**Hand-over: rear bumper that carries the spare wheel**

The customer fits out one model of mid-size unibody SUV for long trips on bad roads. The tires they sell no longer fit under the floor. They want a steel-look replacement rear bumper that carries the spare and still tows. Volume is 1,500 a year. It is a mid-priced product: buyers pay for one that doesn't rattle, not for a showpiece.

**Vehicle side (fixed, no drilling)**
- Each side has four factory M10 bolts in the rear panel, on an 84 x 52 mm pattern centred 501 mm from the centreline.
- Each open-ended rail has three 13 mm holes underneath, at 40 mm pitch, 478 mm from the centreline.
- Between these mounting zones 864 mm is free.
- Width at most 1,800 mm. Mass at most 95 kg without the wheel.

**Spare wheel**
- Up to 940 mm diameter and 55 kg, five holes on 114.3 mm, 1/2-20 studs, various widths and offsets.
- It must clear a fitted drawbar.
- The 1,200 mm wide tailgate must open fully once the wheel is out of the way.
- One person works it, with at most 120 N of hand force on the fastening.
- It stays open on a 5 degree slope, and survives being shoved open by a hand moving at about 1 m/s.
- Carriers droop with age. The owner must be able to take up 10 mm with the wheel on, using spanners.

**Towing and recovery**
- 50.8 mm square drawbar, 15.9 mm pin, safety chains. Trailer 2,270 kg, tongue load 2.2 kN; allow 22 kN fore and aft.
- Two recovery points for 3/4 in shackles (22 mm pin).

**Also**
- Places to strap gear bags with 25 mm webbing on a 50.8 mm grid, and to stand a small can.
- Salt, mud, washboard roads.

**Our means:** a general metal shop with saws, laser, press brakes, tube bending, turning, milling, welding and powder coating. Outside suppliers do castings, forgings, mouldings, rubber, plating, heat treatment and standard parts.

# The design

**What the wheel and the trailer do**

The wheel weighs 550 N. With the mount at full reach it hangs 0.79 m from a hinge near the bumper's end, which gives 0.43 kNm. The moving frame comes to about 36 kg, centred 0.62 m out, another 0.22 kNm. The open carrier therefore twists the bumper's corner with about 0.65 kNm. The trailer adds 2.2 kN down and 22 kN fore and aft. These two cases size nearly everything.

**Getting 90 kg away from the tailgate**

A frame that folds down needs no side room. But the wheel centre sits 0.55 m above such a hinge, so raising the wheel takes 550 x 0.55 = 303 Nm, or 300 N at the tire's top edge, before the frame's own weight. It also keeps the user about a metre from the tailgate. A gate on a vertical pivot needs no lifting. I put the pivot 712 mm from the centreline, near the bumper's right end, and open the gate to 100 degrees, so that it leans away from the opening.

**A recess for the arm**

An arm in front of the bumper would put the whole gate and wheel 74 mm farther back. Instead the face is cut away and the arm lies over a ledge. That costs the shell its full section, so a web closes the part below the ledge into a box, and bulkheads divide it.

The skin is 5 mm S235. It is roughly 0.8 m² of plate, so each extra millimetre adds about 6 kg. An 8 mm skin would break the mass limit.

**The pivot, and lifting a drooping gate**

A 25 mm spindle held only at its foot would see 0.65 kNm, about 420 MPa, too much for plain C45. So the pin is held at both ends: by a ball socket in the ledge and by a 10 mm plate welded to the right corner horn, 120 mm higher. Each end takes 5.4 kN. The pin bends over only 23 mm, which gives about 81 MPa. Two bronze bushes, 74 mm apart between centres, take 8.8 kN each, or 12 MPa.

Shims under the latch would lift the shut gate but not cure the lean. I make the pin's head an eccentric of 2 mm. Turning it tilts the pin about its ball foot: 2/120 x 1,047 mm lifts the arm's end by 17 mm. A disc with eight holes over five threaded ones locks it in 9 degree steps.

**Stopping and holding it open**

A stop at the sleeve, 50 mm from the axis, would take four times the force of one with a 200 mm lever. So a stay behind the arm pulls a runner along a 20 mm stainless rod into a polyurethane cushion. With the hand moving at 1 m/s the gate brings about 25 J; I estimate 3 kN on the cushion. A bought indexing plunger on the runner drops into a notch in the rod. A 5 degree slope puts about 280 N on it.

**A latch that pulls in and holds down**

A bought toggle clamp is cheaper, but pulls one way only, and a shut gate must be held inward and down. The arm rides up an acetal rest pad, which takes its weight off the hinge. A spacer round the latch shaft runs under the striker's lip and holds the arm down. Turning the handle 36 degrees brings a cam behind the striker's tooth and squeezes a 20 mm rubber buffer by 2 mm, with about 480 N. The cam's drawing ramp is only 6 degrees, to keep the hand force low, and ends on a flat. A second plunger locks the handle.

**Any wheel, and the gear**

A folded tower has 18 rows of holes at 25.4 mm for the wheel's height. A channel sliding over another gives 66 mm of reach, so that the tire can be drawn against the panels. Three studs hold the wheel: 550 N / (3 x 103 mm²) = 1.8 MPa of shear at rest. Tube hoops brace the tower, and 3 mm panels fill them, with windows for webbing and a fenced floor for a can.

**Towing loads into the body**

The receiver is 60 x 60 x 4 tube, 52 mm inside. In S355 its 4 mm wall yields at the load of a 6 mm wall in S235. Two cheeks lead its load into the box. The pin hole is 36 mm from the mouth, which leaves room behind it for an anti-rattle bolt.

The 25 mm shackle lugs stand beside the inner plates, and the 8 mm S500MC brackets bolt to those same plates, 862 mm over both. Six M12 bolts join bumper and brackets. Six more and the eight factory bolts hold the body.

**Making 1,500 a year**

Press tools for some forty different plates don't pay at this volume, so plate is laser-cut, folded and MIG-welded. That asks for one bend radius per thickness, reliefs where flanges meet, and torch access. Close fits are bored, drilled or turned, never laser-cut. Weldments are powder-coated whole, with threads and seats masked; loose steel pieces are mostly zinc-plated. Drain notches at the keel let water out. Plungers, cushion, buffer, studs, shoulder screws and fasteners are bought.

**Order of assembly**

1. Build the shell up from the ledge: bulkheads, web, receiver, belly, deck, wings and end caps. Weld the pivot plate near the end, on a dummy pin held plumb in the socket, then the keeper on top.
2. Weld the gate in its own fixture. Coat both, press in the bushes and ream them in line.
3. Fit rod, runner, stay, striker and pad. Set the gate in, drop the pin and fit the disc.
4. Fit the latch with the gate open, then the wheel mount. Bolt the brackets to the vehicle, and the bumper to them.

**Check against the brief**

- Width: met, 1,630 of 1,800 mm. Mass: met as drawn, 86 of 95 kg with brackets; the pieces still missing may add 9 kg.
- Mounting points and the 864 mm gap: met, 862 mm.
- Wheel of 940 mm: met, with the base bolted to the first and third rows from the top. On the sixth and eighth rows the tire would clear the receiver's collar by only 42 mm, too little for some tow balls, and would cover the handle. Five rows (127 mm) higher it clears the collar by 169 mm and the lifted handle by 40 mm, which is tight for a gloved hand.
- Wheel offsets: missed for some wheels. The wheel face adjusts from 144 to 210 mm off the tower; narrow tires on wheels of little backspacing won't reach the panels. Rubber pads on the panels must fill the gap. Their thickness has to be worked out from the narrowest wheel sold, which the customer must name; they must come off for deep wheels, which need the full reach.
- Tailgate: met; the open gate stays 680 mm from the centreline, and half of 1,200 mm is 600.
- Hand force: estimated at 78 N with a greased cam, to be tested. With 2.5 mm of squeeze on the buffer a dry cam would take about 140 N and miss. So the buffer is set to 2 mm: 140 x 2/2.5 = 112 N dry, with about 480 N left against rattle. That is close to the limit, so the test must include a dry cam.
- Holding on a slope: met by calculation, 280 N against about 1.5 kN, where the catch's pin starts to bend.
- Shove at 1 m/s: missed; the guide rod may keep a slight bend. Let go on a slope, the gate hits much harder and its rebound may bend the catch. A damper must slow the gate enough for the catch to outlast the rebound, after a shove too. Its force, stroke and place have to be worked out, and then tested; until then the gate must be guided by hand.
- Droop: estimated at 13 mm with the wheel on, to be tested.
- Drawbar, pin and chains: they fit, 50.8 mm in 52 and 15.9 mm in 16.5; the chain plate's strength is to be tested. Drawbars drilled for a pin 63 mm in stand 27 mm farther out.
- Tow ball on a level drawbar: missed. The opening arm passes 47 mm above the bar, too low for a 2 in ball. The customer must name a drawbar with enough drop, or the arm must be raised.
- Tongue load: estimated at 130 MPa in the shell, to be tested.
- 22 kN fore and aft: missed. I expect about 350 MPa at one spot, where the belly's flange ends on the inner plate, above S235's yield. A stiffener there must bring this under 235 MPa before the test; its shape, thickness and welds have to be worked out. The slotted bracket joint holds by friction and may slip up to 7 mm along its slots, so its torque needs checking after heavy towing. Before release its grip has to be worked out against the 22 kN, and a fixed stop added if it falls short.
- Shackles: they fit. Brackets of S355 would start to yield at an estimated 35 kN on one lug, below the shackle's own 46.6 kN rating. So they are made of S500MC, with their flanges and gussets: 35 x 500/355 = 49 kN. That estimate leaves only 5%, so it must be worked out more closely, and a pull test must show that brackets, lugs, welds and body hold as much.
- Gear: met for the can, on a floor of 244 x 147 mm. The 29 mm webbing windows stand 50.8 mm apart in height but 75.5 or 82 mm sideways; the customer must say if that suits the bags. A bag on the left panel's lowest bar is in the way of the hand on the handle, so that bar must go.
- Salt, mud, rattle, and washboard roads with the 55 kg wheel: to be tested. Price: not costed.

The model that follows doesn't have the panel pads, the damper or the stiffener yet, and still has the left panel's lowest bar. I won't release it until all four are put right.

design.py (build123d, millimetres) builds the pieces and their assembly, and ends with product, the parts list, where each made piece names the folder of its shop programs. Its other words: bodies: what moves as one, the first standing still; joins: how the copies of a body hold; joints: a tree, each at 0 in the pose drawn; after: joints that move first; holds_by: the pair that keeps a setting, or hand, or load; stops: copies that meet at the end of a range; loops: pins that close a linkage; followers: pushed along until they touch; order: each copy with the way it comes from, and how far; show: about six seconds of the product at work; stands: false if it is held, hung or bolted down; mounted: what a wall, door or bench holds; prop: only held or worked on; carries: the load of its use; yearly: how many are made in a year; spec: the ratings, loads, sizes and flows of such a product. Part 1 of 2:

FILE: design.py
"""Steel rear bumper with a swing-out spare tire carrier. The vehicle lies toward +y."""
from math import acos, cos, degrees, radians, sin, sqrt, tan

from build123d import *


# Sheet. A bend's inside radius is one thickness, and two in the brackets.
THIN, PLATE, HEAVY, STOUT, THICK = 3, 5, 6, 8, 10
RELIEF, FIT_UP = 1, 0.4  # gaps: where two flanges of one blank meet, and round a piece that is welded into another
CLEAR = {8: 9, 10: 11, 12: 13}

# Bumper shell
FACE, BACK, DECK, LEDGE = -16, 180, 188, 103
SOFFIT, CHIN = DECK - PLATE, LEDGE - PLATE
KINK, SWEEP = 423, 11  # the wings sweep forward from here
KEEL_Y, KEEL_Z, KEEL_BACK, WING_BACK = 89, 23, 135, 120  # inside of the belly's lower bend, its flange and the wings'
DRAIN, DRAIN_X = (24, 12), 230
WING_KEEL, WING_TIP = 612, (640, 83, 28)
OUTER_X = WING_KEEL - 2 * HEAVY
WING_WINDOW = [(645, 91), (736, 91), (684, 62)]  # x, z
RECESS, WALL_Y, WALL_JOG = -344, 105, (560, 700)
SIDE_X, SIDE_Y, SIDE_FLARE, SIDE_LEAN = 777, 48, 10, 6.5
SIDE_LOW, SIDE_HIGH, SIDE_BACK = (95, 103), 205, 228
SKID = [(760, 140, 62), (771, 211, 65)]  # lower edge of an end cap
SCOOP = [(57, 114), (108, 150), (125, DECK)]  # y, z of the right cap's edge, which clears the open gate
HORN_Y, HORN_TOP, HORN_IN, HORN_FOOT, HORN_OUT, HORN_NOTCH = 136, 230, 701, 664, 783, 774

# Recovery and towing
LUG_T, LUG_Y, LUG_Z, LUG_R, LUG_HOLE = 25, -21, 70, 24, 26  # for the 7/8 in pin and 46 mm eyes of a 3/4 in shackle
LUG_OUT = KINK + LUG_T
HITCH, HITCH_R, HITCH_WALL = 60, 8, 4
MOUTH, HITCH_Z, HITCH_LENGTH = -22, 38, 150
HITCH_PIN, HITCH_PIN_AT = 16.5, 36  # 5/8 in hitch pin
RATTLE_AT, RATTLE_DROP = 60, 8  # anti-rattle bolt
COLLAR, COLLAR_R, COLLAR_LENGTH = 74, 12, 15

# Attachment to the vehicle
MOUNT_Y, MOUNT_ZS, MOUNT_SLOT = 150, (42, 97, 152), (26, 12.5)
BRACKET_OUT = KINK + STOUT  # 862 mm over both brackets
BRACKET_Y, BRACKET_TOP, BODY_Y, NECK_Z = 122, 178, 192, 65
LEG_Z, LEG_YS, LEG_WIDTH = 85, (208, 330), 76
RAIL_X, RAIL_YS, RAIL_SLOT = 478, (226, 266, 306), (21, CLEAR[12])
FLANGE_W, FLANGE_H, FLANGE_BOLTS_Z = 140, 92, 128
GUSSET_Z = BRACKET_TOP - HEAVY

# Swing arm and pivot
ARM_W, ARM_H, ARM_WALL, ARM_R = 50, 100, 4, 8
ARM_Y, ARM_Z, ARM_END, ARM_SWEEP, ARM_REACH = 33, 160, -336, 10, 293
ARM_FRONT, ARM_BACK = ARM_Y - ARM_W / 2, ARM_Y + ARM_W / 2
ARM_LOW, ARM_TOP = ARM_Z - ARM_H / 2, ARM_Z + ARM_H / 2
COPE = 14  # the side walls of the hinge arm end this far from the pivot
VENT = 6  # vents and drain
OPEN = 100
SLEEVE_D, SEAT = 50, 32
PIN_D, PIN_HEAD, THROW, KEY_D, KEY_FLATS, PIN_TAP = 25, 34, 2, 22, 18, 27
BUSH_LENGTH, BUSH_FLANGE_D, BUSH_FLANGE = 30, 48, 2
JOURNAL, HEAD_D, CROWN = PIN_D - 0.06, PIN_HEAD - 0.08, 100  # the head is crowned, so that it tilts in a close seat
BUSH_SEAT = SEAT + 0.07
BOSS_D, BOSS_H, BOSS_HOLE, BOSS_MOUTH, SPIGOT_D, SPIGOT_H = 45, 13, 18, 25.5, 36, PLATE + 1
STEM_D, STEM_END, STEM_THREAD = 16, 39, 25  # from the middle of the pin's ball foot
SLEEVE_Z, END_FLOAT = CHIN + SPIGOT_H + BUSH_FLANGE, 1
PIVOT_R = 52
DISC_Z = HORN_TOP - HEAVY
PIVOT_PLATE_Z = DISC_Z - THICK
PIN_LENGTH = ARM_TOP + BUSH_FLANGE + END_FLOAT - CHIN
HEAD_H, KEY_H = DISC_Z - 0.5 - CHIN - PIN_LENGTH, HEAVY + 1.5  # the key has room to tilt in the disc
DISC_D, DISC_RING, DISC_HOLE, LOCK_ANGLE = 80, 31, 8.5, 170
LOCK_HOLES, LOCK_PITCH = 5, 54  # against the disc's eight holes they give steps of 9 deg, 2.5 mm at the rest pad
RIB_X = 703
NIPPLE_ANGLE = 115

# Indexing plunger, M16 x 1.5: one is the hold-open catch, one locks the handle
PLUNGER_D, PLUNGER_PITCH, PLUNGER_THREAD, PLUNGER_PIN, STROKE = 16, 1.5, 18, 8, 10

# Stay behind the arm. It gives the open stop and the catch a lever of 200 mm
STAY_LENGTH, STAY_W, STAY_AT, STAY_OFF, STAY_Z, STAY_PIN = 450, 26, 215, 40.5, 148, 12
ROD_D, ROD_SPAN, ROD_Y, ROD_Z, ROD_TAP = 20, 420, 82, 126, 22
ROD_FLOAT, GUIDE_D, GUIDE_THREAD, GUIDE_TAP = 3, 10, 8, 16  # the rod's left end floats on a shoulder screw
ROD_LENGTH, GUIDE_LENGTH = ROD_SPAN - ROD_FLOAT, THICK + 2 * ROD_FLOAT
RUNNER, RUNNER_BORE, RUNNER_WALL, TRUNNION_D, TRUNNION_H = 35, ROD_D + 0.5, 7, 22, STOUT + 0.5
CUSHION_D, CUSHION_BORE, CUSHION_LENGTH = 36, ROD_D - 0.5, 60
NOTCH, NOTCH_DEPTH, NOTCH_PLAY = 40, 5, 1  # long enough for the cushion to close by half
CATCH_Z = STAY_Z + TRUNNION_H + 3
CATCH_DROP = ROD_Z + ROD_D / 2 - (CATCH_Z - PLUNGER_THREAD - STROKE)

# Tower, hoops and panels
TOWER_SIDE, TOWER_FACE, TOWER_BACK, TOWER_TOP, TOWER_LIP, TOWER_KNEE, TOWER_TOE = 70, -52, 52, 755, 728, 206, 120
TOWER_IN = TOWER_FACE + PLATE
HOLE_X, HOLE_TOP, HOLE_PITCH, HOLE_ROWS = 35, 730, 25.4, 18
HOOP_D, HOOP_WALL, HOOP_R, HOOP_Z = 42.4, 3.2, 130, 718
HOOP_SHOULDER, HOOP_KNEE, LEG_RIGHT, LEG_LEFT = 355, 478, 174, -308  # LEG_RIGHT: along the hinge arm
PANEL_IN, EAVE, ROOF_LANDS = -47, 683, 28
WINDOW, WINDOW_TOP, ROW_PITCH = (52, 29, 6), 645, 50.8  # 1 in MOLLE webbing
COLUMNS_RIGHT, COLUMNS_LEFT = [116 + 75.5 * i for i in range(4)], (-228, -146)
STRAP_SLOT, STRAP_PITCH = (48, 8), 13
WING_X, WING_ZS = 397, (260, 407)
FENCE_Y, FENCE_MID = 100, 222
LEFT_EDGES, LEFT_LOW = (-264, -110), ARM_TOP + THIN
LEFT_FOOT, LEFT_HEM = 36, 260  # beside its foot the panel ends above the hand on the lifted handle
STRAP, STRAP_XS, STRAP_Z = (25, 180, 1.5), (-237, -146), 420

# Wheel mount
BASE_W, BASE_ZS, BASE_ROWS = 122, (653, 779), (0, 2)  # high enough for a 940 mm tire to clear the lifted handle
BASE_FACE = TOWER_FACE - HEAVY
SLIDER_W, SLIDER_ZS, SLIDER_YS, SLIDE_PLAY = 122, (694, 778), (-190, -68), 0.5
SLIDE_Y, SLIDE_PITCH, SLIDE_ZS = -117, 28, (713, 747)
CHANNEL_PITCH = 19  # against the slider's holes it gives 66 mm in steps of 9 to 10 (19 at the last)
TAB_Z, TAB_H = 734, 20
WHEEL_Z, STUD_CIRCLE, STUD_D, STUD_KNURL = 714, 114.3, 12.7, 14  # wheel face 5 x 4.5 in, studs 1/2-20 UNF

# Latch
LATCH_X, LATCH_TURN, HANDLE_T, HANDLE_TOP, HANDLE_LOW = -142, 36, 15, 32, -48
SHAFT_D, SHAFT_COLLAR_D, SHAFT_COLLAR, STUB_D, STUB, STUB_FLATS = 20, 28, 2, 16, 10, 13
SHAFT_THREAD, SHAFT_TAIL, CAM_WASHER = 12, 24, (30, 13, 6)
LINER_D, LINER_FLANGE_D, LINER_FLANGE = 25, 32, 2
JOURNAL_D, LINER_SEAT = SHAFT_D - 0.2, LINER_D - 0.1
HANDLE_BACK = ARM_FRONT - LINER_FLANGE - SHAFT_COLLAR
SOCKET_D, SOCKET_DEPTH, CROSS_PIN, CROSS_PIN_AT = STUB_D + 0.08, STUB + 0.5, 5, STUB / 2
STOP_R, STOP_D, STOP_GROOVE, STOP_DEPTH = 34, 16, 18, 5
STOP_PLAY = degrees((STOP_GROOVE - STOP_D) / 2 / STOP_R)
STOP_ARC = (180 + STOP_PLAY, 180 + LATCH_TURN - STOP_PLAY)
HANDLE_POCKET, POCKET_R, POCKET_DEPTH = [(-38, -20), (7, -22), (30, -2), (16, 18), (-26, 18)], 6, 2
TRIGGER, TRIGGER_HOLE = (-58, 12), PLUNGER_PIN + 0.5  # the handle's plunger, from the shaft
BUFFER_AT, BUFFER_D, BUFFER_H, BUFFER_DISC, BUFFER_SQUEEZE = (-62, -20), 35, 20, 2, 2  # about 480 N on the cam
STRIKER_Y, STRIKER_BOLTS, STRIKER_SLOT = 77, [(-100, -25), (94, 8)], (19, CLEAR[12])
CAM_Y = STRIKER_Y + THICK
STAND_OFF_D, STAND_OFF_WALL, STAND_OFF = 25, 6, WALL_Y - CAM_Y
WAVE_SPRING = (34, 21, 2)  # as fitted; its drag keeps the lifted handle up
SPACER_D, SPACER_BORE, SPACER_NOSE, SPACER_LEAD = 40, LINER_D + 0.1, 35, 3
SPACER_LENGTH, SHAFT_SHOULDER = CAM_Y - WAVE_SPRING[2] - ARM_BACK, CAM_Y - HANDLE_BACK
LINER_LENGTH, SHAFT_END = ARM_W + SPACER_LENGTH - 1, SHAFT_SHOULDER + THICK - 0.5
CAM_HUB, CAM_TIP, CAM_NOSE, TOOTH, LIP = 18, 64, 33, (49, 8), SPACER_D / 2 + 0.3
CAM_RAMPS = [(11, 6), (27, 30)]  # where each starts, and its angle: the first draws, the second leads in
STOP_FRONT = HANDLE_BACK - STOP_DEPTH + 1
PAD_X, PAD_Y, PAD_LENGTH, PAD_SCREWS, PAD_SINK = -250, 34, 60, (-17, 17), 13.2
PAD_H, PAD_FLAT, PAD_RAMP, PAD_ANGLE = ARM_LOW - LEDGE, 32, 28, 10


def polar(radius, angle):
    return Vector(radius * cos(radians(angle)), radius * sin(radians(angle)))


def face_y(x):
    """The bumper's outer face at x."""
    return FACE + max(abs(x) - KINK, 0) * tan(radians(SWEEP))


def wall_back(x):
    """The back of the recess wall where it jogs toward the pivot."""
    return WALL_Y + PLATE + 0.15 + (x - WALL_JOG[0]) * (HORN_Y - WALL_Y) / (WALL_JOG[1] - WALL_JOG[0])


def side(y, z):
    """A point on the inside of the right end cap."""
    return Vector(SIDE_X + (y - SIDE_Y) * tan(radians(SIDE_FLARE)) + (z - DECK) * tan(radians(SIDE_LEAN)), y, z)


def corner(z, inset=0):
    """Where the bumper's face meets the right end cap."""
    return side((face_y(side(0, z).X) + inset) / (1 - tan(radians(SWEEP)) * tan(radians(SIDE_FLARE))), z)


def at_latch(point, y):
    """A point that is given in x and z from the latch shaft."""
    return LATCH_X + point[0], y, ARM_Z + point[1]


def cam_relief(height):
    """How far the cam's ramps lie behind its flat, at this height above the shaft."""
    (draw, gentle), (lead, steep) = CAM_RAMPS
    return (min(height, lead) - draw) * tan(radians(gentle)) + max(height - lead, 0) * tan(radians(steep))


def flip(p):
    return Vector(-Vector(p).X, Vector(p).Y, Vector(p).Z)


ELBOW = Vector(KINK, ARM_Y)
PIVOT = ELBOW + polar(ARM_REACH, ARM_SWEEP)
DISC = PIVOT + polar(THROW, ARM_SWEEP + 90)  # the sag cam stands in the middle of its range
LOCKS = [polar(DISC_RING, LOCK_ANGLE + i * LOCK_PITCH) for i in range(LOCK_HOLES)]
STAY_EYE = PIVOT + Vector(-STAY_AT, STAY_OFF).rotate(Axis.Z, ARM_SWEEP)
RUNNER_SHUT, RUNNER_OPEN = [eye.X - sqrt(STAY_LENGTH ** 2 - (eye.Y - ROD_Y) ** 2) for eye in (STAY_EYE, PIVOT + (STAY_EYE - PIVOT).rotate(Axis.Z, OPEN))]
ROD_END = RUNNER_OPEN + RUNNER / 2 + CUSHION_LENGTH
NOTCH_X = RUNNER_OPEN - ROD_END - PLUNGER_PIN / 2 - NOTCH_PLAY
FOOT = ELBOW + polar(LEG_RIGHT, ARM_SWEEP)
HOOP_RIGHT = [(TOWER_SIDE, ARM_Y, HOOP_Z), (HOOP_SHOULDER, ARM_Y, HOOP_Z), (FOOT.X, FOOT.Y, HOOP_KNEE), (FOOT.X, FOOT.Y, ARM_TOP)]
HOOP_LEFT = [(-TOWER_SIDE, ARM_Y, HOOP_Z), (LEG_LEFT, ARM_Y, HOOP_Z), (LEG_LEFT, ARM_Y, ARM_TOP)]
RIDGE = (ARM_Y - HOOP_D / 2 * cos(radians(ROOF_LANDS)), HOOP_Z + HOOP_D / 2 * sin(radians(ROOF_LANDS)))
ROOF = Plane((0, PANEL_IN, EAVE), (1, 0, 0), (0, EAVE - RIDGE[1], RIDGE[0] - PANEL_IN))
WALL_PATH = [(RECESS, WALL_Y), (WALL_JOG[0], WALL_Y), (WALL_JOG[1], HORN_Y)]
WING_TOP = [Vector(LUG_OUT, face_y(LUG_OUT) + 3, CHIN), corner(CHIN, 3) - polar(2, SWEEP)]
DOWN, UP = (Align.CENTER, Align.CENTER, Align.MAX), (Align.CENTER, Align.CENTER, Align.MIN)
STUDS = [polar(STUD_CIRCLE / 2, angle) for angle in (54, 126, 270)]


def edges_of(loop):
    return list(zip(loop, loop[1:] + loop[:1]))


def normal(loop):
    return sum((a.cross(b) for a, b in edges_of(loop)), Vector()).normalized()


def shared(loops, loop):
    """Where a facet hangs on an earlier one: (that facet, its edge, this facet, its edge). A relief may shorten the edge."""
    return [(i, e, len(loops), k) for i, old in enumerate(loops) for e, (a, b) in enumerate(edges_of(old))
            for k, (c, d) in enumerate(edges_of(loop)) if (a - d).length + (b - c).length < 3 * RELIEF][:1]


def folded(facets, metal, t=PLATE, radius=None):
    """Base flange and edge flanges: one sheet, bent along each edge that two facets share.
    The facets lie on one skin, with sharp corners; from the first, the metal lies toward `metal`."""
    radius, loops, bends = radius or t, [], []
    for facet in facets:
        loop = [Vector(p) for p in facet]
        if not shared(loops, loop) if loops else normal(loop).dot(Vector(metal)) < 0:
            loop.reverse()
        bends += shared(loops, loop)
        loops.append(loop)
    normals, arcs = [normal(loop) for loop in loops], []
    for i, e, j, k in bends:
        a, b = edges_of(loops[i])[e]
        along = (b - a).normalized()
        turn = normals[i].get_angle(normals[j]) * (1 if normals[i].cross(normals[j]).dot(along) > 0 else -1)
        reach = radius if turn > 0 else -radius - t
        arcs.append((along, turn, reach))
        for f, n in ((i, e), (j, k)):  # both facets give way to the bend
            loop, inward = loops[f], normals[f].cross(along) * (1 if f == i else -1)
            for at, toward in ((n, n - 1), ((n + 1) % len(loop), (n + 2) % len(loop))):
                way = loop[toward] - loop[at]
                loop[at] += way * (reach * tan(radians(turn / 2)) / way.dot(inward))
    with BuildPart() as sheet:
        for loop, n in zip(loops, normals):
            extrude(Face(Wire.make_polygon(loop)), t, dir=n)
        for (i, e, j, k), (along, turn, reach) in zip(bends, arcs):
            (a, b), (d, c), n = edges_of(loops[i])[e], edges_of(loops[j])[k], normals[i]
            a, b = a + along * max((c - a).dot(along), 0), b + along * min((d - b).dot(along), 0)
            revolve(Face(Wire.make_polygon([a, b, b + n * t, a + n * t])), Axis(a - n * reach, along * turn), abs(turn))
    return sheet.part


def across(part, t, *points):
    """The corners of a blank that lie nearest to these points."""
    short = part.edges().filter_by(GeomType.LINE).filter_by(lambda e: abs(e.length - t) < 1e-3)
    return [min(short, key=lambda e: (e.center() - Vector(p)).length) for p in points]


def at_y(y):
    """Sketch plane in x and z, facing away from the vehicle."""
    return Plane.XZ.offset(-y)


def outline(points, radius=0):
    """A closed outline, to be added to a sketch; a third number is that corner's own radius."""
    with BuildSketch() as shape:
        with BuildLine():
            Polyline([p[:2] for p in points], close=True)
        make_face()
        for p in points:
            if r := p[2] if len(p) > 2 else radius:
                fillet(shape.vertices().sort_by_distance(p[:2])[0], r)
    return shape.sketch if shape.face().normal_at().Z > 0 else -shape.face()


def xy(p):
    return p.X, p.Y


def both_sides(half):
    return half + [(-p[0], *p[1:]) for p in reversed(half)]


# ---- Bumper weldment

def make_deck():
    end, toe = [flip(corner(z, PLATE) - polar(2, SWEEP)) for z in (SOFFIT, CHIN)]
    drop = Vector(0, 0, CHIN - SOFFIT)
    knee, lip = Vector(-KINK, FACE + PLATE, SOFFIT), Vector(RECESS, FACE + PLATE, SOFFIT)
    left, right = knee + polar(RELIEF, 180 - SWEEP), knee + Vector(RELIEF, 0)
    top = [end, knee, lip, *[(x, y, SOFFIT) for x, y in WALL_PATH], side(HORN_Y, SOFFIT), side(BACK, SOFFIT), flip(side(BACK, SOFFIT))]
    return folded([top, [end, left, left + drop, toe], [right, lip, lip + drop, right + drop]], (0, 0, 1))


def make_recess_wall():
    low, high = [[Vector(x, y, z) for x, y in WALL_PATH] + [side(HORN_Y, z)] for z in (LEDGE, SOFFIT)]
    front = FACE + PLATE
    end = [low[0], high[0], (RECESS, front + PLATE, SOFFIT), (RECESS, front, SOFFIT - PLATE), (RECESS, front, LEDGE)]
    with BuildPart() as wall:
        add(folded([[low[i], low[i + 1], high[i + 1], high[i]] for i in range(3)] + [end], (0, 1, 0)))
        with BuildSketch(at_y(WALL_Y)), Locations((LATCH_X, ARM_Z)):
            Circle(17)  # frees the cam's nut while the gate is shut
            with Locations(STRIKER_BOLTS):
                Circle(CLEAR[12] / 2)
        extrude(amount=-PLATE, mode=Mode.SUBTRACT)
    return wall.part


def make_ledge():
    rear = [(x, y + PLATE) for x, y in WALL_PATH[1:]] + [xy(side(HORN_Y + PLATE, CHIN) - Vector(2, 0))]
    left = HEAVY - KINK
    with BuildPart() as ledge:
        with BuildSketch(Plane.XY.offset(CHIN)):
            add(outline([(RECESS, FACE), (KINK, FACE), xy(corner(CHIN)), *rear[::-1], (left, WALL_Y + PLATE), (left, FACE + PLATE), (RECESS, FACE + PLATE)]))
        extrude(amount=PLATE)
        for place, d in ((PIVOT, SPIGOT_D + FIT_UP), *[(Vector(PAD_X + x, PAD_Y), 5) for x in PAD_SCREWS]):
            with Locations(place):
                Hole(d / 2)
    return ledge.part


def make_belly():
    top, keel, back = (FACE + 3, CHIN), (KEEL_Y, KEEL_Z), (KEEL_BACK, KEEL_Z)
    gap, rise = HITCH / 2 + FIT_UP, HITCH_Z + HITCH / 2
    notch = (KEEL_Y + (rise + 4.2 - KEEL_Z) * (top[0] - KEEL_Y) / (CHIN - KEEL_Z), rise + 4.2)  # the outer skin meets the receiver
    slope = both_sides([(gap, *notch), (gap, *keel), (KINK, *keel), (KINK, *top)])
    flanges = [[(s * gap, *keel), (s * KINK, *keel), (s * KINK, *back), (s * gap, *back)] for s in (1, -1)]
    return folded([slope, *flanges], (0, -1, -1))


def wing_crease():
    """The low end of the bend between a wing's two facets."""
    root = WING_TOP[0]
    return Vector(Axis(WING_TIP, (0, 1, 0)).intersect(Plane(root, (1, 0, 0), (0, CHIN - KEEL_Z, KEEL_Y - root.Y))))


def make_wing_right():
    (root, tip), crease = WING_TOP, wing_crease()
    keel = [(LUG_OUT, KEEL_Y, KEEL_Z), (WING_KEEL, KEEL_Y, KEEL_Z)]
    facet = Plane(root, tip - root, normal([root, crease, tip]))
    flange = [*keel, (WING_KEEL + 17, WING_BACK, KEEL_Z), (LUG_OUT, WING_BACK, KEEL_Z)]
    window = [xy(facet.to_local_coords(Vector(Axis((x, 0, z), (0, 1, 0)).intersect(facet)))) for x, z in WING_WINDOW]
    with BuildPart() as wing:
        add(folded([[root, *keel, crease], [root, crease, tip], flange], (0, -1, -1)))
        with BuildSketch(facet):
            add(outline(window, 2.5))
        extrude(amount=PLATE, both=True, mode=Mode.SUBTRACT)
    return wing.part


def make_wing_left():
    return mirror(make_wing_right(), Plane.YZ)

def end_cap(front_edge):
    """Skid, side, chamfer and horn in one blank, with the horn's face and ramp as flanges."""
    y, z = HORN_Y + PLATE, HORN_TOP - PLATE
    rim = lambda at: Vector(HORN_OUT + (at - y) * tan(radians(SIDE_FLARE)), at, z)
    low, high = [corner(SIDE_LOW[0]), side(SIDE_BACK - 6, SIDE_LOW[1])], [side(y + RELIEF, SIDE_HIGH), side(SIDE_BACK, SIDE_HIGH)]
    flank = [*low, *high[::-1], side(y + RELIEF, DECK - RELIEF), *front_edge]
    skid = Plane(low[0], z_dir=normal([*low, Vector(SKID[1])]))
    top = [(HORN_IN, y, z), rim(y), rim(SIDE_BACK), rim(SIDE_BACK) - Vector(14, 0), (HORN_NOTCH, BACK + 3, z), (HORN_IN, BACK, z)]
    face = [top[0], top[1], side(y, SIDE_HIGH + 2) + Vector(PLATE, 0), side(y, DECK) + Vector(PLATE, 0), (HORN_FOOT - 7, y, DECK)]
    ramp = [(HORN_IN, y + RELIEF, z), top[-1], (HORN_FOOT, BACK, DECK), (HORN_FOOT, y + RELIEF, DECK)]
    return folded([flank, [*low, *[Vector(p).project_to_plane(skid) for p in SKID[::-1]]], [*high, rim(SIDE_BACK), rim(y + RELIEF)], top, face, ramp], (1, 0, 0))


def make_end_cap_right():
    with BuildPart() as cap:
        add(end_cap([side(y, min(z, DECK - RELIEF)) for y, z in SCOOP[::-1]]))
        fillet(across(cap.part, PLATE, side(*SCOOP[1])), 80)
    return cap.part


def make_end_cap_left():
    return mirror(end_cap([corner(DECK - RELIEF)]), Plane.YZ)

def make_web():
    """Closes the box under the ledge and carries the receiver's tail."""
    x, gap = KINK - HEAVY, HITCH / 2 + FIT_UP
    with BuildPart() as web:
        with BuildSketch(at_y(WALL_Y)):
            add(outline(both_sides([(gap, HITCH_Z + HITCH / 2, HITCH_R - 1), (gap, KEEL_Z), (x, KEEL_Z), (x, CHIN)])))
            with Locations((-DRAIN_X, KEEL_Z), (DRAIN_X, KEEL_Z)):
                SlotOverall(*DRAIN, mode=Mode.SUBTRACT)
        extrude(amount=-PLATE)
    return web.part


def make_wing_web():
    """Closes the right wing into a box, which takes the twist of the open gate."""
    with BuildPart() as web:
        with BuildSketch(at_y(WALL_Y)):
            add(outline([(KINK, KEEL_Z), (OUTER_X, KEEL_Z), (OUTER_X, CHIN), (KINK, CHIN)]))
            with Locations(((KINK + OUTER_X) / 2, KEEL_Z)):
                SlotOverall(*DRAIN, mode=Mode.SUBTRACT)
        extrude(amount=-PLATE)
    return web.part


def make_outer_plate():
    """Bulkhead between the wing's box and the pivot box."""
    root, tip = WING_TOP
    crease, edge = [root + (p - root) * ((OUTER_X + HEAVY - root.X) / (p.X - root.X)) for p in (wing_crease(), tip)]
    wall = wall_back(OUTER_X + HEAVY) + FIT_UP
    with BuildPart() as plate:
        with BuildSketch(Plane.YZ):
            add(outline([(edge.Y + 10, CHIN), (crease.Y + 1, crease.Z + 1), (KEEL_Y + 5, KEEL_Z), (WING_BACK, KEEL_Z), (BACK, CHIN - 10), (BACK, SOFFIT), (wall, SOFFIT), (wall, CHIN)]))
        extrude(amount=HEAVY)
    return plate.part


def make_pivot_box():
    """Floor and back that close the shell behind the pivot."""
    x, rear = OUTER_X + HEAVY, BACK - PLATE
    z, short = LEDGE + PLATE, Vector(RELIEF, 0)
    fold = [(x, rear, z), side(rear, z) - short]
    floor = [*fold, side(HORN_Y + PLATE, z) - short, *[(at, wall_back(at), z) for at in (WALL_JOG[1], x)]]
    return folded([floor, [*fold, side(rear, SOFFIT), (x, rear, SOFFIT)]], (0, 0, -1))


def along_belly():
    """The front edge of a bulkhead, from the ledge down the belly's inside to the keel."""
    slope = [(y, KEEL_Z + (KEEL_Y - y) * (CHIN - KEEL_Z) / (KEEL_Y - FACE - 3)) for y in (0, KEEL_Y - 5)]
    return [(0, CHIN), *slope, (KEEL_Y + 5, KEEL_Z)]


def make_cheek():
    """Bulkhead beside the receiver: it leads the tongue load into the box."""
    with BuildPart() as cheek:
        with BuildSketch(Plane.YZ):
            add(outline([*along_belly(), (WALL_Y, KEEL_Z), (WALL_Y, CHIN)]))
        extrude(amount=HEAVY)
    return cheek.part


def make_inner_plate():
    """Bulkhead that takes the bumper bolts."""
    wall, rear = WALL_Y + PLATE, BACK - PLATE
    with BuildPart() as plate:
        with BuildSketch(Plane.YZ):
            add(outline([*along_belly(), (rear, KEEL_Z, 10), (rear, SOFFIT), (wall, SOFFIT), (wall, CHIN)]))
            with Locations([(MOUNT_Y, z) for z in MOUNT_ZS]):
                Circle(CLEAR[12] / 2, mode=Mode.SUBTRACT)
        extrude(amount=HEAVY)
    return plate.part


def make_lug():
    eye, keel = Vector(LUG_Y, LUG_Z), KEEL_Z - PLATE
    with BuildPart() as lug:
        with BuildSketch(Plane.YZ):
            with BuildLine():
                tail = Polyline(xy(eye + polar(LUG_R, 110)), (FACE + 2, CHIN), (30, CHIN), (WALL_Y, 40), (WALL_Y, keel), (KEEL_Y - 2, keel), xy(eye + polar(LUG_R, 256)))
                ThreePointArc(tail @ 1, eye + polar(LUG_R, 180), tail @ 0)
            make_face()
            with Locations(eye):
                Circle(LUG_HOLE / 2, mode=Mode.SUBTRACT)
        extrude(amount=LUG_T)
    return lug.part


def make_receiver():
    with BuildPart() as tube:
        with BuildSketch(Plane.XZ):
            RectangleRounded(HITCH, HITCH, HITCH_R)
            offset(amount=-HITCH_WALL, mode=Mode.SUBTRACT)
        extrude(amount=-HITCH_LENGTH)
        with Locations(Plane.YZ * Pos(HITCH_PIN_AT, 0)):
            Hole(HITCH_PIN / 2)
        with Locations(Plane.YZ * Pos(RATTLE_AT, -RATTLE_DROP, -HITCH / 2)):
            Hole(CLEAR[12] / 2, HITCH_WALL)
    return tube.part


def make_collar():
    with BuildPart() as collar:
        with BuildSketch(Plane.XZ):
            RectangleRounded(COLLAR, COLLAR, COLLAR_R)
            RectangleRounded(HITCH + 2 * FIT_UP, HITCH + 2 * FIT_UP, HITCH_R, mode=Mode.SUBTRACT)
        extrude(amount=-COLLAR_LENGTH)
    return collar.part


def make_chain_plate():
    with BuildPart() as plate:
        with BuildSketch():
            add(outline(both_sides([(52, 4), (81, 34), (81, 120)]), 8))
            for s in (1, -1):
                add(outline([(s * 42, 26), (s * 65, 44), (s * 65, 92), (s * 42, 92)], 4), mode=Mode.SUBTRACT)
        extrude(amount=HEAVY)
    return plate.part


def make_pivot_plate():
    y = HORN_Y - DISC.Y
    with BuildPart() as plate:
        with BuildSketch():
            with BuildLine():
                edge = Polyline(xy(polar(PIVOT_R, 305)), (52, -22), (62, y), (-12, y), xy(polar(PIVOT_R, 125)))
                ThreePointArc(edge @ 1, polar(PIVOT_R, 215), edge @ 0)
            make_face()
            Circle(PIN_HEAD / 2, mode=Mode.SUBTRACT)
            with Locations(LOCKS):
                Circle(4, mode=Mode.SUBTRACT)
        extrude(amount=THICK)
    return plate.part


def make_horn_rib():
    """Stands in the right horn behind the pivot plate, and leads its pull into the deck."""
    face, roof = HORN_Y + PLATE, HORN_TOP - PLATE
    with BuildPart() as rib:
        with BuildSketch(Plane.YZ):
            add(outline([(face, DECK), (BACK, DECK), (BACK, roof), (face, roof, PLATE)]))
        extrude(amount=STOUT)
    return rib.part


def make_keeper():
    """Cradles the cam disc and ties the pivot plate to the horn."""
    y, cradle = HORN_Y - DISC.Y + 0.8, DISC_D / 2 + 1.5  # its back meets the horn's bend
    with BuildPart() as keeper:
        with BuildSketch():
            with BuildLine():
                edge = Polyline(xy(polar(cradle, -5)), (50, -4), (60, y), (-12, y), xy(polar(PIVOT_R - 2, 125)))
                rim = ThreePointArc(edge @ 1, polar(PIVOT_R - 2, 160), polar(PIVOT_R - 2, 190))
                tip = Line(rim @ 1, polar(cradle, 190))
                ThreePointArc(tip @ 1, (0, cradle), edge @ 0)
            make_face()
            add(outline([(19, y - 5), (51, y - 5), (47, y - 29)], 1.5), mode=Mode.SUBTRACT)
        extrude(amount=HEAVY)
    return keeper.part


def turned(profile):
    """A piece turned about z from its (radius, z) outline."""
    with BuildPart() as piece:
        with BuildSketch(Plane.XZ):
            add(outline(profile))
        revolve(axis=Axis.Z)
    return piece.part


def make_boss():
    """Ball socket for the pivot pin's foot. Its spigot finds the ledge and carries the gate."""
    r, hole = BOSS_D / 2, BOSS_HOLE / 2
    with BuildPart() as boss:
        add(turned([(hole, -BOSS_H), (r, -BOSS_H), (r, 0), (SPIGOT_D / 2, 0), (SPIGOT_D / 2, SPIGOT_H), (BOSS_MOUTH / 2, SPIGOT_H), (JOURNAL / 2, 0), (hole, 0)]))
        Sphere(JOURNAL / 2, arc_size2=0, align=DOWN, mode=Mode.SUBTRACT)
    return boss.part


def make_gate_stop():
    """Holds one end of the guide rod; the right one backs the cushion."""
    front, top = ROD_Y - CUSHION_D / 2, ROD_Z + CUSHION_D / 2
    with BuildPart() as stop:
        with BuildSketch(Plane.YZ):
            add(outline([(front, LEDGE), (WALL_Y, LEDGE), (WALL_Y, top), (front, top, 12)]))
            with Locations((ROD_Y, ROD_Z)):
                Circle(GUIDE_D / 2 + 0.25, mode=Mode.SUBTRACT)
        extrude(amount=THICK)
    return stop.part


# ---- Brackets and nut plates

def make_bracket_right():
    """The notch clears the body's seam. The cross slots in leg and flange let it close up to the bumper."""
    near, far = LEG_YS
    profile = [(BRACKET_Y, 24), (146, 0), (245, 0), (far, 45), (far, LEG_Z), (near, LEG_Z), (near, NECK_Z), (BODY_Y, NECK_Z), (BODY_Y, BRACKET_TOP), (BRACKET_Y, BRACKET_TOP)]
    leg = [(BRACKET_OUT + x, y, LEG_Z) for x, y in ((0, far), (0, near), (LEG_WIDTH, near), (LEG_WIDTH, far))]
    with BuildPart() as bracket:
        add(folded([[(BRACKET_OUT, *p) for p in profile], leg], (-1, 0, 0), STOUT, 2 * STOUT))
        fillet(across(bracket.part, STOUT, (KINK, *profile[-1]), leg[2], leg[3]), 12)
        fillet(across(bracket.part, STOUT, (KINK, *profile[7])), 12)
        fillet(across(bracket.part, STOUT, (KINK, *profile[6])), 3)
        with BuildSketch(Plane.YZ.offset(KINK)), Locations([(MOUNT_Y, z) for z in MOUNT_ZS]):
            SlotOverall(*MOUNT_SLOT, rotation=45)
        with BuildSketch(Plane.XY.offset(LEG_Z)), Locations([(RAIL_X, y) for y in RAIL_YS]):
            SlotOverall(*RAIL_SLOT)
        extrude(amount=STOUT, mode=Mode.SUBTRACT)
    return bracket.part


def make_bracket_left():
    return mirror(make_bracket_right(), Plane.YZ)


def make_body_flange():
    """Takes the vehicle's four M10 bumper bolts."""
    with BuildPart() as flange:
        with BuildSketch(Plane.XZ):
            Rectangle(FLANGE_W, FLANGE_H)
            with Locations((0, FLANGE_BOLTS_Z - BRACKET_TOP + FLANGE_H / 2)), GridLocations(84, 52, 2, 2):
                SlotOverall(20, CLEAR[10], mode=Mode.SUBTRACT)
        extrude(amount=HEAVY)
    return flange.part


def make_gusset():
    """Lies above the bumper bolts, so that a wrench reaches them from below; the deck rests on the bracket's top edge while they are started."""
    with BuildPart() as gusset:
        with BuildSketch():
            add(outline([(0, 0), (120, 0), (120, -8), (8, -58), (0, -58)]))
        extrude(amount=HEAVY / 2, both=True)
    return gusset.part


def make_nut_plate():
    with BuildPart() as strip:
        with BuildSketch():
            RectangleRounded(40, 126, 6)
            with Locations([(0, y - RAIL_YS[1]) for y in RAIL_YS]):
                Circle(CLEAR[12] / 2, mode=Mode.SUBTRACT)
        extrude(amount=PLATE)
    return strip.part


# ---- Gate weldment

def box_tube(start, end):
    with BuildPart() as tube:
        with BuildSketch(Plane.YZ.offset(start)):
            RectangleRounded(ARM_W, ARM_H, ARM_R)
            offset(amount=-ARM_WALL, mode=Mode.SUBTRACT)
        extrude(amount=end - start)
    return tube.part


def make_arm():
    with BuildPart() as arm:
        add(box_tube(ARM_END, KINK + ARM_W))
        split(bisect_by=Plane((KINK, 0, 0), z_dir=polar(1, ARM_SWEEP / 2)), keep=Keep.BOTTOM)
        with Locations(Plane.XZ * Pos(LATCH_X, 0)):
            Hole(LINER_D / 2)
        with Locations(Plane.XZ * Pos(LATCH_X - STOP_R, 0)):
            Hole(STOP_D / 2 + 0.125)
        with Locations(Plane.XZ * Pos(LATCH_X, 0, ARM_W / 2) * Pos(TRIGGER)):
            Hole(TRIGGER_HOLE / 2, ARM_WALL)
        with Locations((LEG_LEFT, 0)):
            Hole(VENT / 2)
    return arm.part


def make_hinge_arm():
    with BuildPart() as arm:
        add(box_tube(-ARM_W, ARM_REACH - COPE))
        split(bisect_by=Plane((0, 0, 0), z_dir=polar(1, -ARM_SWEEP / 2)))
        with Locations((ARM_REACH, 0)):
            Hole(SLEEVE_D / 2)
        with Locations((LEG_RIGHT, 0, ARM_H / 2)):
            Hole(VENT / 2, ARM_WALL)
    return arm.part


def make_arm_cap():
    with BuildPart() as cap:
        with BuildSketch(Plane.YZ):
            RectangleRounded(ARM_W - 2, ARM_H - 2, ARM_R - 1)
        extrude(amount=-THIN)
    return cap.part


def make_sleeve():
    with BuildPart() as sleeve:
        with BuildSketch():
            Circle(SLEEVE_D / 2)
            Circle(SEAT / 2, mode=Mode.SUBTRACT)
        extrude(amount=ARM_TOP - SLEEVE_Z)
        with Locations(Plane.YZ * Pos(0, ARM_Z - SLEEVE_Z, SLEEVE_D / 2)):
            Hole(3, SLEEVE_D / 2)
    return sleeve.part


def make_stay_lug():
    """On the back of the hinge arm."""
    with BuildPart() as lug:
        with BuildSketch():
            add(outline(both_sides([(35, ARM_W / 2 - STAY_OFF), (35, ARM_W / 2 - STAY_OFF + 5), (12, 15, 12)])))
            Circle(5, mode=Mode.SUBTRACT)
        extrude(amount=-THICK)
    return lug.part


def make_tower():
    under, rear = TOWER_TOP - PLATE, TOWER_BACK - PLATE
    path = [(ARM_FRONT, TOWER_TOE), (TOWER_IN, TOWER_KNEE), (TOWER_IN, under), (rear, under), (rear, TOWER_LIP)]
    strips = [both_sides([(TOWER_SIDE, *a), (TOWER_SIDE, *b)]) for a, b in zip(path, path[1:])]
    foot = Plane((0, *path[0]), (1, 0, 0), (0, TOWER_TOE - TOWER_KNEE, TOWER_IN - ARM_FRONT))
    with BuildPart() as tower:
        add(folded(strips, (0, -1, -1)))
        with BuildSketch(at_y(TOWER_FACE)):
            with Locations([(x, HOLE_TOP - row * HOLE_PITCH) for x in (-HOLE_X, HOLE_X) for row in range(HOLE_ROWS)]):
                Circle(CLEAR[12] / 2)
        extrude(amount=-PLATE, mode=Mode.SUBTRACT)
        with Locations([(x, 23, TOWER_TOP) for x in (-HOLE_X, HOLE_X)]):
            Hole(CLEAR[8] / 2, PLATE)
        with BuildSketch(foot), Locations((-HOLE_X, 9), (HOLE_X, 9)):
            SlotOverall(14, PLATE)  # drains
        extrude(amount=PLATE, mode=Mode.SUBTRACT)
    return tower.part


def make_tower_side():
    under, rear = TOWER_TOP - PLATE, TOWER_BACK - PLATE
    with BuildPart() as plate:
        with BuildSketch(Plane.YZ):
            add(outline([(ARM_FRONT, TOWER_TOE), (ARM_FRONT, ARM_TOP), (TOWER_BACK, ARM_TOP), (TOWER_BACK, TOWER_LIP - RELIEF), (rear, TOWER_LIP - RELIEF),
                         (rear, under, PLATE), (TOWER_IN, under, PLATE), (TOWER_IN, TOWER_KNEE, PLATE)]))
        extrude(amount=PLATE)
    return plate.part


def hoop(corners):
    with BuildPart() as tube:
        with BuildLine() as path:
            FilletPolyline(corners, radius=HOOP_R)
        with BuildSketch(Plane(corners[0], z_dir=(1, 0, 0))):
            Circle(HOOP_D / 2)
            Circle(HOOP_D / 2 - HOOP_WALL, mode=Mode.SUBTRACT)
        sweep(path=path.wire())
    return tube.part


def make_hoop_right():
    return hoop(HOOP_RIGHT)


def make_hoop_left():
    return hoop(HOOP_LEFT)


def on_panel(points):
    return [Vector(x, PANEL_IN, z) for x, z in points]


def flange(a, b, x, y):
    """The upright flange from the edge a-b to the line at x, y."""
    return [a, b, (x, y, b.Z), (x, y, a.Z)]


def roof(a, b):
    return [a, b, (b.X, *RIDGE), (a.X, *RIDGE)]


def row_z(row):
    return WINDOW_TOP - row * ROW_PITCH


def make_panel_right():
    tab, edge, floor, right = TOWER_SIDE, TOWER_SIDE + 4, ARM_TOP + THIN, 306
    tabs = [(x, z) for high, low in ((605, 502), (408, 303)) for x, z in ((edge, high), (tab, high), (tab, low), (edge, low))]
    face = on_panel([(edge, floor), (348, floor), (348, 250), (WING_X, WING_ZS[0]), (WING_X, WING_ZS[1]), (right, 480), (right, EAVE), (edge, EAVE), *tabs])
    fold = [(x, FENCE_Y, floor) for x in (edge + 30, 348)]
    fence = [*fold, (348, FENCE_Y, floor + 12), (358, FENCE_Y, floor + 18), (328, FENCE_Y, 280), (edge + 30, FENCE_Y, 272)]
    landing = Vector(FOOT.X, FOOT.Y - HOOP_D / 2, face[3].Z)
    wing = Plane(face[3], landing - face[3], (landing - face[3]).cross(Vector(0, 0, 1)))
    with BuildPart() as panel:
        add(folded([face, roof(face[7], face[6]), flange(face[3], face[4], *xy(landing)), [face[0], face[1], *fold[::-1]], fence], (0, -1, 0), THIN))
        fillet(across(panel.part, THIN, face[5]), 40)
        fillet(across(panel.part, THIN, face[2], *fence[4:]), 12)
        with BuildSketch(at_y(PANEL_IN)):
            with Locations([(x, row_z(row)) for x in COLUMNS_RIGHT for row in range(8) if x < right or row > 4]):
                RectangleRounded(*WINDOW)
        with BuildSketch(ROOF), Locations((196, 29)), GridLocations(0, STRAP_PITCH, 1, 3):
            SlotOverall(*STRAP_SLOT)
        with BuildSketch(wing), Locations((108, 73)):
            RectangleRounded(144, 79, 20)
        with BuildSketch(at_y(FENCE_Y + THIN)), Locations((FENCE_MID, 248)):
            with GridLocations(0, STRAP_PITCH - 2, 1, 3):
                SlotOverall(*STRAP_SLOT)
            with GridLocations(134, 0, 2, 1):
                RectangleRounded(72, 28, WINDOW[2])
        extrude(amount=THIN, mode=Mode.SUBTRACT)
    return panel.part


def make_panel_left():
    left, right = LEFT_EDGES
    foot = right - LEFT_FOOT
    face = on_panel([(foot, LEFT_LOW), (right, LEFT_LOW), (right, 316), (right + 6, 322), (right + 6, 410), (right, 416), (right, EAVE),
                     (-208, EAVE), (-208, 625), (left - 8, 560), (left - 8, 320), (left, 312), (left, LEFT_HEM), (foot - 24, LEFT_HEM), (foot, LEFT_HEM - 24)])
    wings = [flange(face[3], face[4], -TOWER_SIDE - THIN * sin(radians(45)), PANEL_IN - right - 6 - TOWER_SIDE - THIN * sin(radians(45))), flange(face[9], face[10], LEG_LEFT, ARM_Y - HOOP_D / 2)]
    floor = [*face[:2], (right, ARM_Y, LEFT_LOW), (foot, ARM_Y, LEFT_LOW)]
    with BuildPart() as panel:
        add(folded([face, roof(face[7], face[6]), *wings, floor], (0, -1, 0), THIN))
        fillet(across(panel.part, THIN, face[8], *face[12:14]), 12)
        with BuildSketch(at_y(PANEL_IN)), Locations([(x, row_z(row)) for x in COLUMNS_LEFT for row in range(2, 8)]):
            RectangleRounded(*WINDOW)
        with BuildSketch(ROOF), Locations((-158, 37)), GridLocations(0, STRAP_PITCH, 1, 3):
            SlotOverall(*STRAP_SLOT)
        extrude(amount=THIN, mode=Mode.SUBTRACT)
    return panel.part


# ---- Wheel mount

def make_base_plate():
    with BuildPart() as plate:
        with BuildSketch(at_y(TOWER_FACE)):
            add(outline(both_sides([(BASE_W / 2, z) for z in BASE_ZS]), 10))
            with Locations([(x, HOLE_TOP - row * HOLE_PITCH) for x in (-HOLE_X, HOLE_X) for row in BASE_ROWS]):
                Circle(CLEAR[12] / 2, mode=Mode.SUBTRACT)
        extrude(amount=HEAVY)
    return plate.part

def channel(width, top, ys, hole_ys, tab=()):
    """An open-bottomed channel with rows of bolt holes; tab continues the outline of its sides."""
    x, z, low = width / 2 - PLATE, top - PLATE, SLIDER_ZS[0]
    wall = [(ys[0], z), (ys[1], z), (ys[1], low), (ys[0], low), *tab]
    with BuildPart() as piece:
        add(folded([both_sides([(x, y, z) for y in ys]), *[[(s * x, *p) for p in wall] for s in (1, -1)]], (0, 0, 1)))
        with Locations([Plane.YZ * Pos(y, height) for y in hole_ys for height in SLIDE_ZS]):
            Hole(CLEAR[10] / 2)
        with Locations([(0, y, top) for y in hole_ys]):
            Hole(CLEAR[10] / 2, PLATE)
    return piece.part


def make_mount_channel():
    hole_ys = [SLIDE_Y + i * CHANNEL_PITCH for i in range(-2, 2)]
    return channel(SLIDER_W - 2 * (PLATE + SLIDE_PLAY), SLIDER_ZS[1] - PLATE, (hole_ys[0] - 18, BASE_FACE), hole_ys)


def make_slider():
    y, low, high = SLIDER_YS[0], TAB_Z - TAB_H / 2, TAB_Z + TAB_H / 2
    return channel(SLIDER_W, SLIDER_ZS[1], SLIDER_YS, (SLIDE_Y, SLIDE_Y + SLIDE_PITCH), [(y, low), (y - PLATE, low), (y - PLATE, high), (y, high)])


def make_wheel_plate():
    with BuildPart() as plate:
        with BuildSketch(Plane.XZ):
            add(outline(both_sides([(71, 72), (71, -25), (17, -70)]), 12))
            with Locations(STUDS):
                Circle(STUD_KNURL / 2, mode=Mode.SUBTRACT)
            with Locations((0, TAB_Z - WHEEL_Z)), GridLocations(SLIDER_W - PLATE, 0, 2, 1):
                Rectangle(PLATE + 1, TAB_H + 1, mode=Mode.SUBTRACT)
        extrude(amount=HEAVY)
    return plate.part

# ---- Pivot, stay and latch

def make_bush():
    """Pressed into the sleeve and reamed there; the lower one's flange carries the gate."""
    bore, seat = PIN_D / 2, BUSH_SEAT / 2
    return turned([(bore, -BUSH_FLANGE), (BUSH_FLANGE_D / 2, -BUSH_FLANGE), (BUSH_FLANGE_D / 2, 0), (seat, 0), (seat, BUSH_LENGTH - 1), (seat - 0.5, BUSH_LENGTH), (bore, BUSH_LENGTH)])


def make_pivot_pin():
    """Turning its eccentric head tilts the axis about the ball foot and lifts the latch end. A nut then draws the foot tight."""
    stem, top = STEM_D / 2, PIN_LENGTH + HEAD_H
    with BuildPart() as pin:
        add(turned([(0, -STEM_END), (stem - 1.5, -STEM_END), (stem, 1.5 - STEM_END), (stem, 0), (0, 0)]))
        Sphere(JOURNAL / 2, arc_size2=0, align=DOWN)
        Cylinder(JOURNAL / 2, PIN_LENGTH, align=UP)
        with BuildSketch(Plane.XZ), Locations((THROW, PIN_LENGTH + HEAD_H / 2)):
            Rectangle(HEAD_D, HEAD_H, align=(Align.MIN, Align.CENTER))
            with Locations((HEAD_D / 2 - CROWN, 0)):
                Circle(CROWN, mode=Mode.INTERSECT)
        revolve(axis=Axis((THROW, 0, 0), (0, 0, 1)))
        with BuildSketch(Plane.XY.offset(top)), Locations((THROW, 0)):
            Circle(KEY_D / 2)
            Rectangle(KEY_FLATS, KEY_D, mode=Mode.INTERSECT)
        extrude(amount=KEY_H)
        with Locations((THROW, 0, top + KEY_H)):
            Hole(6, PIN_TAP)
    return pin.part


def make_cam_disc():
    with BuildPart() as disc:
        with BuildSketch():
            Circle(DISC_D / 2)
            with PolarLocations(DISC_RING, 8, LOCK_ANGLE - ARM_SWEEP - 90):
                Rectangle(DISC_HOLE, DISC_HOLE, mode=Mode.SUBTRACT)
        extrude(amount=HEAVY)
        with BuildSketch():
            Circle(KEY_D / 2 + 0.15)
            Rectangle(KEY_FLATS + 0.3, DISC_D, mode=Mode.INTERSECT)
        extrude(amount=HEAVY, mode=Mode.SUBTRACT)
    return disc.part


def make_guide_rod():
    """At full swing the catch drops into its notch."""
    with BuildPart() as rod:
        with BuildSketch(Plane.YZ):
            Circle(ROD_D / 2)
        extrude(amount=-ROD_LENGTH)
        with Locations(Plane.YZ):
            Hole(5, ROD_TAP)
        with Locations(Plane.ZY.offset(ROD_LENGTH)):
            Hole(GUIDE_THREAD / 2, GUIDE_TAP)
        with Locations((NOTCH_X + NOTCH / 2, 0, ROD_D / 2)):
            Box(NOTCH, ROD_D, NOTCH_DEPTH, align=DOWN, mode=Mode.SUBTRACT)
    return rod.part


def make_runner():
    """Slides on the guide rod. The stay turns on its trunnion, which holds the catch."""
    shoulder = STAY_Z - ROD_Z
    with BuildPart() as runner:
        with BuildSketch(Plane.XY.offset(shoulder)):
            Rectangle(RUNNER, RUNNER)
        extrude(amount=-shoulder - ROD_D / 2 - RUNNER_WALL)
        with Locations((0, 0, shoulder)):
            Cylinder(TRUNNION_D / 2, TRUNNION_H, align=UP)
        with Locations(Plane.YZ):
            Hole(RUNNER_BORE / 2)
        with Locations((0, 0, shoulder + TRUNNION_H)):
            Hole(PLUNGER_D / 2, shoulder + TRUNNION_H)
    return runner.part


def make_stay():
    """Links the runner to the gate. It pulls above the guide rod, which bends it, and so it widens toward the runner."""
    big, small = TRUNNION_D / 2 + STOUT, STAY_W / 2
    flank = degrees(acos((big - small) / STAY_LENGTH))
    with BuildPart() as stay:
        with BuildSketch():
            with BuildLine():
                near = CenterArc((0, 0), big, flank, 360 - 2 * flank)
                far = CenterArc((STAY_LENGTH, 0), small, -flank, 2 * flank)
                Line(near @ 1, far @ 0)
                Line(far @ 1, near @ 0)
            make_face()
            Circle(TRUNNION_D / 2 + 0.25, mode=Mode.SUBTRACT)
            with Locations((STAY_LENGTH, 0)):
                Circle(STAY_PIN / 2 + 0.25, mode=Mode.SUBTRACT)
        extrude(amount=STOUT)
    return stay.part


def make_handle_blank():
    with BuildPart() as blank:
        with BuildSketch():
            add(outline([(-188, HANDLE_LOW, 8), (5, HANDLE_LOW), (55, -6), (32, HANDLE_TOP), (-70, HANDLE_TOP), (-82, 22), (-188, 22, 8)], 3))
            with Locations((-116, -11)):
                RectangleRounded(78, 24, 8, mode=Mode.SUBTRACT)
        extrude(amount=HANDLE_T)
    return blank.part


def make_handle():
    """Lever cut from plate. Its back lies on z = 0; the stop pin runs in the curved groove."""
    with BuildPart() as handle:
        add(make_handle_blank())
        with BuildSketch(Plane.XY.offset(HANDLE_T)):
            add(outline(HANDLE_POCKET, POCKET_R))
        extrude(amount=-POCKET_DEPTH, mode=Mode.SUBTRACT)
        with BuildSketch():
            SlotArc(Edge.make_circle(STOP_R, Plane.XY, *STOP_ARC), STOP_GROOVE)
        extrude(amount=STOP_DEPTH, mode=Mode.SUBTRACT)
        Hole(SOCKET_D / 2, SOCKET_DEPTH)
        with Locations(TRIGGER):
            Hole(PLUNGER_D / 2)
        with Locations(Plane.XZ * Pos(0, CROSS_PIN_AT)):
            Hole(CROSS_PIN / 2)
    return handle.part


def make_latch_shaft():
    """Stub that is pinned to the handle, collar, journal, a seat with two flats for the cam, and the thread for its nut."""
    stub, collar, journal, tail, end = STUB_D / 2, SHAFT_COLLAR_D / 2, JOURNAL_D / 2, SHAFT_THREAD / 2, SHAFT_END + SHAFT_TAIL
    steps = [(stub, -STUB), (stub, 0), (collar, 0), (collar, SHAFT_COLLAR), (journal, SHAFT_COLLAR), (journal, SHAFT_SHOULDER), (stub, SHAFT_SHOULDER),
             (stub, SHAFT_END), (tail, SHAFT_END), (tail, end - 1), (tail - 1, end)]
    with BuildPart() as shaft:
        add(turned([(0, -STUB), *steps, (0, end)]))
        with Locations((0, 0, SHAFT_SHOULDER)), GridLocations(STUB_FLATS + STUB_D, 0, 2, 1):
            Box(STUB_D, STUB_D, THICK, align=UP, mode=Mode.SUBTRACT)
        with Locations(Plane.XZ * Pos(0, -CROSS_PIN_AT)):
            Hole(CROSS_PIN / 2)
    return shaft.part


def make_liner():
    """Bearing of the latch shaft in both walls of the arm, captive between the shaft's collar and the arm."""
    bore, seat, end = SHAFT_D / 2, LINER_SEAT / 2, LINER_LENGTH
    return turned([(bore, -LINER_FLANGE), (LINER_FLANGE_D / 2, -LINER_FLANGE), (LINER_FLANGE_D / 2, 0), (seat, 0), (seat, end - 1), (seat - 0.5, end), (bore, end)])


def make_spacer():
    """Runs in under the striker's lip, which holds the shut arm down on its pad."""
    bore, r = SPACER_BORE / 2, SPACER_D / 2
    return turned([(bore, 0), (r, 0), (r, SPACER_LENGTH - SPACER_LEAD), (SPACER_NOSE / 2, SPACER_LENGTH), (bore, SPACER_LENGTH)])


def make_stop_pin():
    """Its nose stops the handle both ways."""
    with BuildPart() as pin:
        Cylinder(STOP_D / 2, ARM_BACK - STOP_FRONT, align=UP)
    return pin.part


def make_cam_blank():
    """Its y points down, and its working face lies on z = 0."""
    hub = CAM_HUB
    with BuildPart() as cam:
        with BuildSketch():
            add(outline([(-hub, hub, 17), (12, hub, 17), (CAM_TIP, 2, 10), (CAM_TIP, -CAM_NOSE, 4), (30, -CAM_NOSE, 4), (8, -hub, 8), (-hub, -hub, 17)]))
        extrude(amount=THICK)
        with BuildSketch():
            Circle(STUB_D / 2 + 0.15)
            Rectangle(STUB_FLATS + 0.3, 2 * STUB_D, mode=Mode.INTERSECT)
        extrude(amount=THICK, mode=Mode.SUBTRACT)
    return cam.part


def make_latch_cam():
    """Its greased finger rises behind the striker's tooth: the ramps draw the arm onto the buffer, and the flat holds it there."""
    with BuildPart() as cam:
        add(make_cam_blank())
        for start, angle in CAM_RAMPS:
            split(bisect_by=Plane((0, -start, cam_relief(start))).rotated((-angle, 0, 0)))
    return cam.part


def make_striker():
    """Keyhole plate, set in its slots until the lip touches the spacer. The lowered cam passes through it."""
    (x, z), left, reach = TOOTH, -SPACER_D / 2 - 4, CAM_TIP + 12
    with BuildPart() as striker:
        with BuildSketch():
            add(outline([(-120, -53), (114, -53), (114, 32), (-120, 32)], 8))
            add(outline([(left, LIP), (x, LIP), (x, z, 1), (reach, z), (reach, -22), (58, -42), (24, -42), (left, -20)], 4), mode=Mode.SUBTRACT)
            with Locations(STRIKER_BOLTS):
                SlotOverall(*STRIKER_SLOT, rotation=90, mode=Mode.SUBTRACT)
            with Locations(BUFFER_AT):
                Circle(5, mode=Mode.SUBTRACT)
        extrude(amount=THICK)
    return striker.part


def make_stand_off():
    """Holds the striker off the recess wall."""
    return ring(STAND_OFF_D, STAND_OFF_D - 2 * STAND_OFF_WALL, STAND_OFF)


def make_rest_pad():
    """The closing arm rides up its ramp."""
    with BuildPart() as pad:
        with Locations((0, -PAD_RAMP / 2)):
            Box(PAD_LENGTH, PAD_FLAT + PAD_RAMP, PAD_H, align=UP)
        split(bisect_by=Plane((0, -PAD_FLAT / 2, PAD_H)).rotated((PAD_ANGLE, 0, 0)), keep=Keep.BOTTOM)
        with Locations([(x, 0, PAD_H) for x in PAD_SCREWS]):
            CounterSinkHole(2.75, PAD_SINK / 2, counter_sink_angle=90)
    return pad.part


# ---- Bought pieces

def ring(outer, bore, height):
    return turned([(bore / 2, 0), (outer / 2, 0), (outer / 2, height), (bore / 2, height)])


def hexagon(flats, height):
    """A hexagon with chamfered corners, standing on z = 0."""
    with BuildPart() as body:
        with BuildSketch():
            RegularPolygon(flats / 2, 6, major_radius=False)
        extrude(amount=height)
        add(turned([(0, 0), (flats / 2, 0), (0.6 * flats, 0.08 * flats), (0.6 * flats, height - 0.08 * flats), (flats / 2, height), (0, height)]), mode=Mode.INTERSECT)
    return body.part


HEXAGONS = {8: (13, 5.3), 10: (16, 6.4), 12: (18, 7.5), 16: (24, 10)}  # ISO 4017, class 10.9: across flats, head
WASHERS = {8: (16, 8.4, 1.6), 10: (20, 10.5, 2), 12: (24, 13, 2.5), 16: (30, 17, 3)}  # ISO 7089
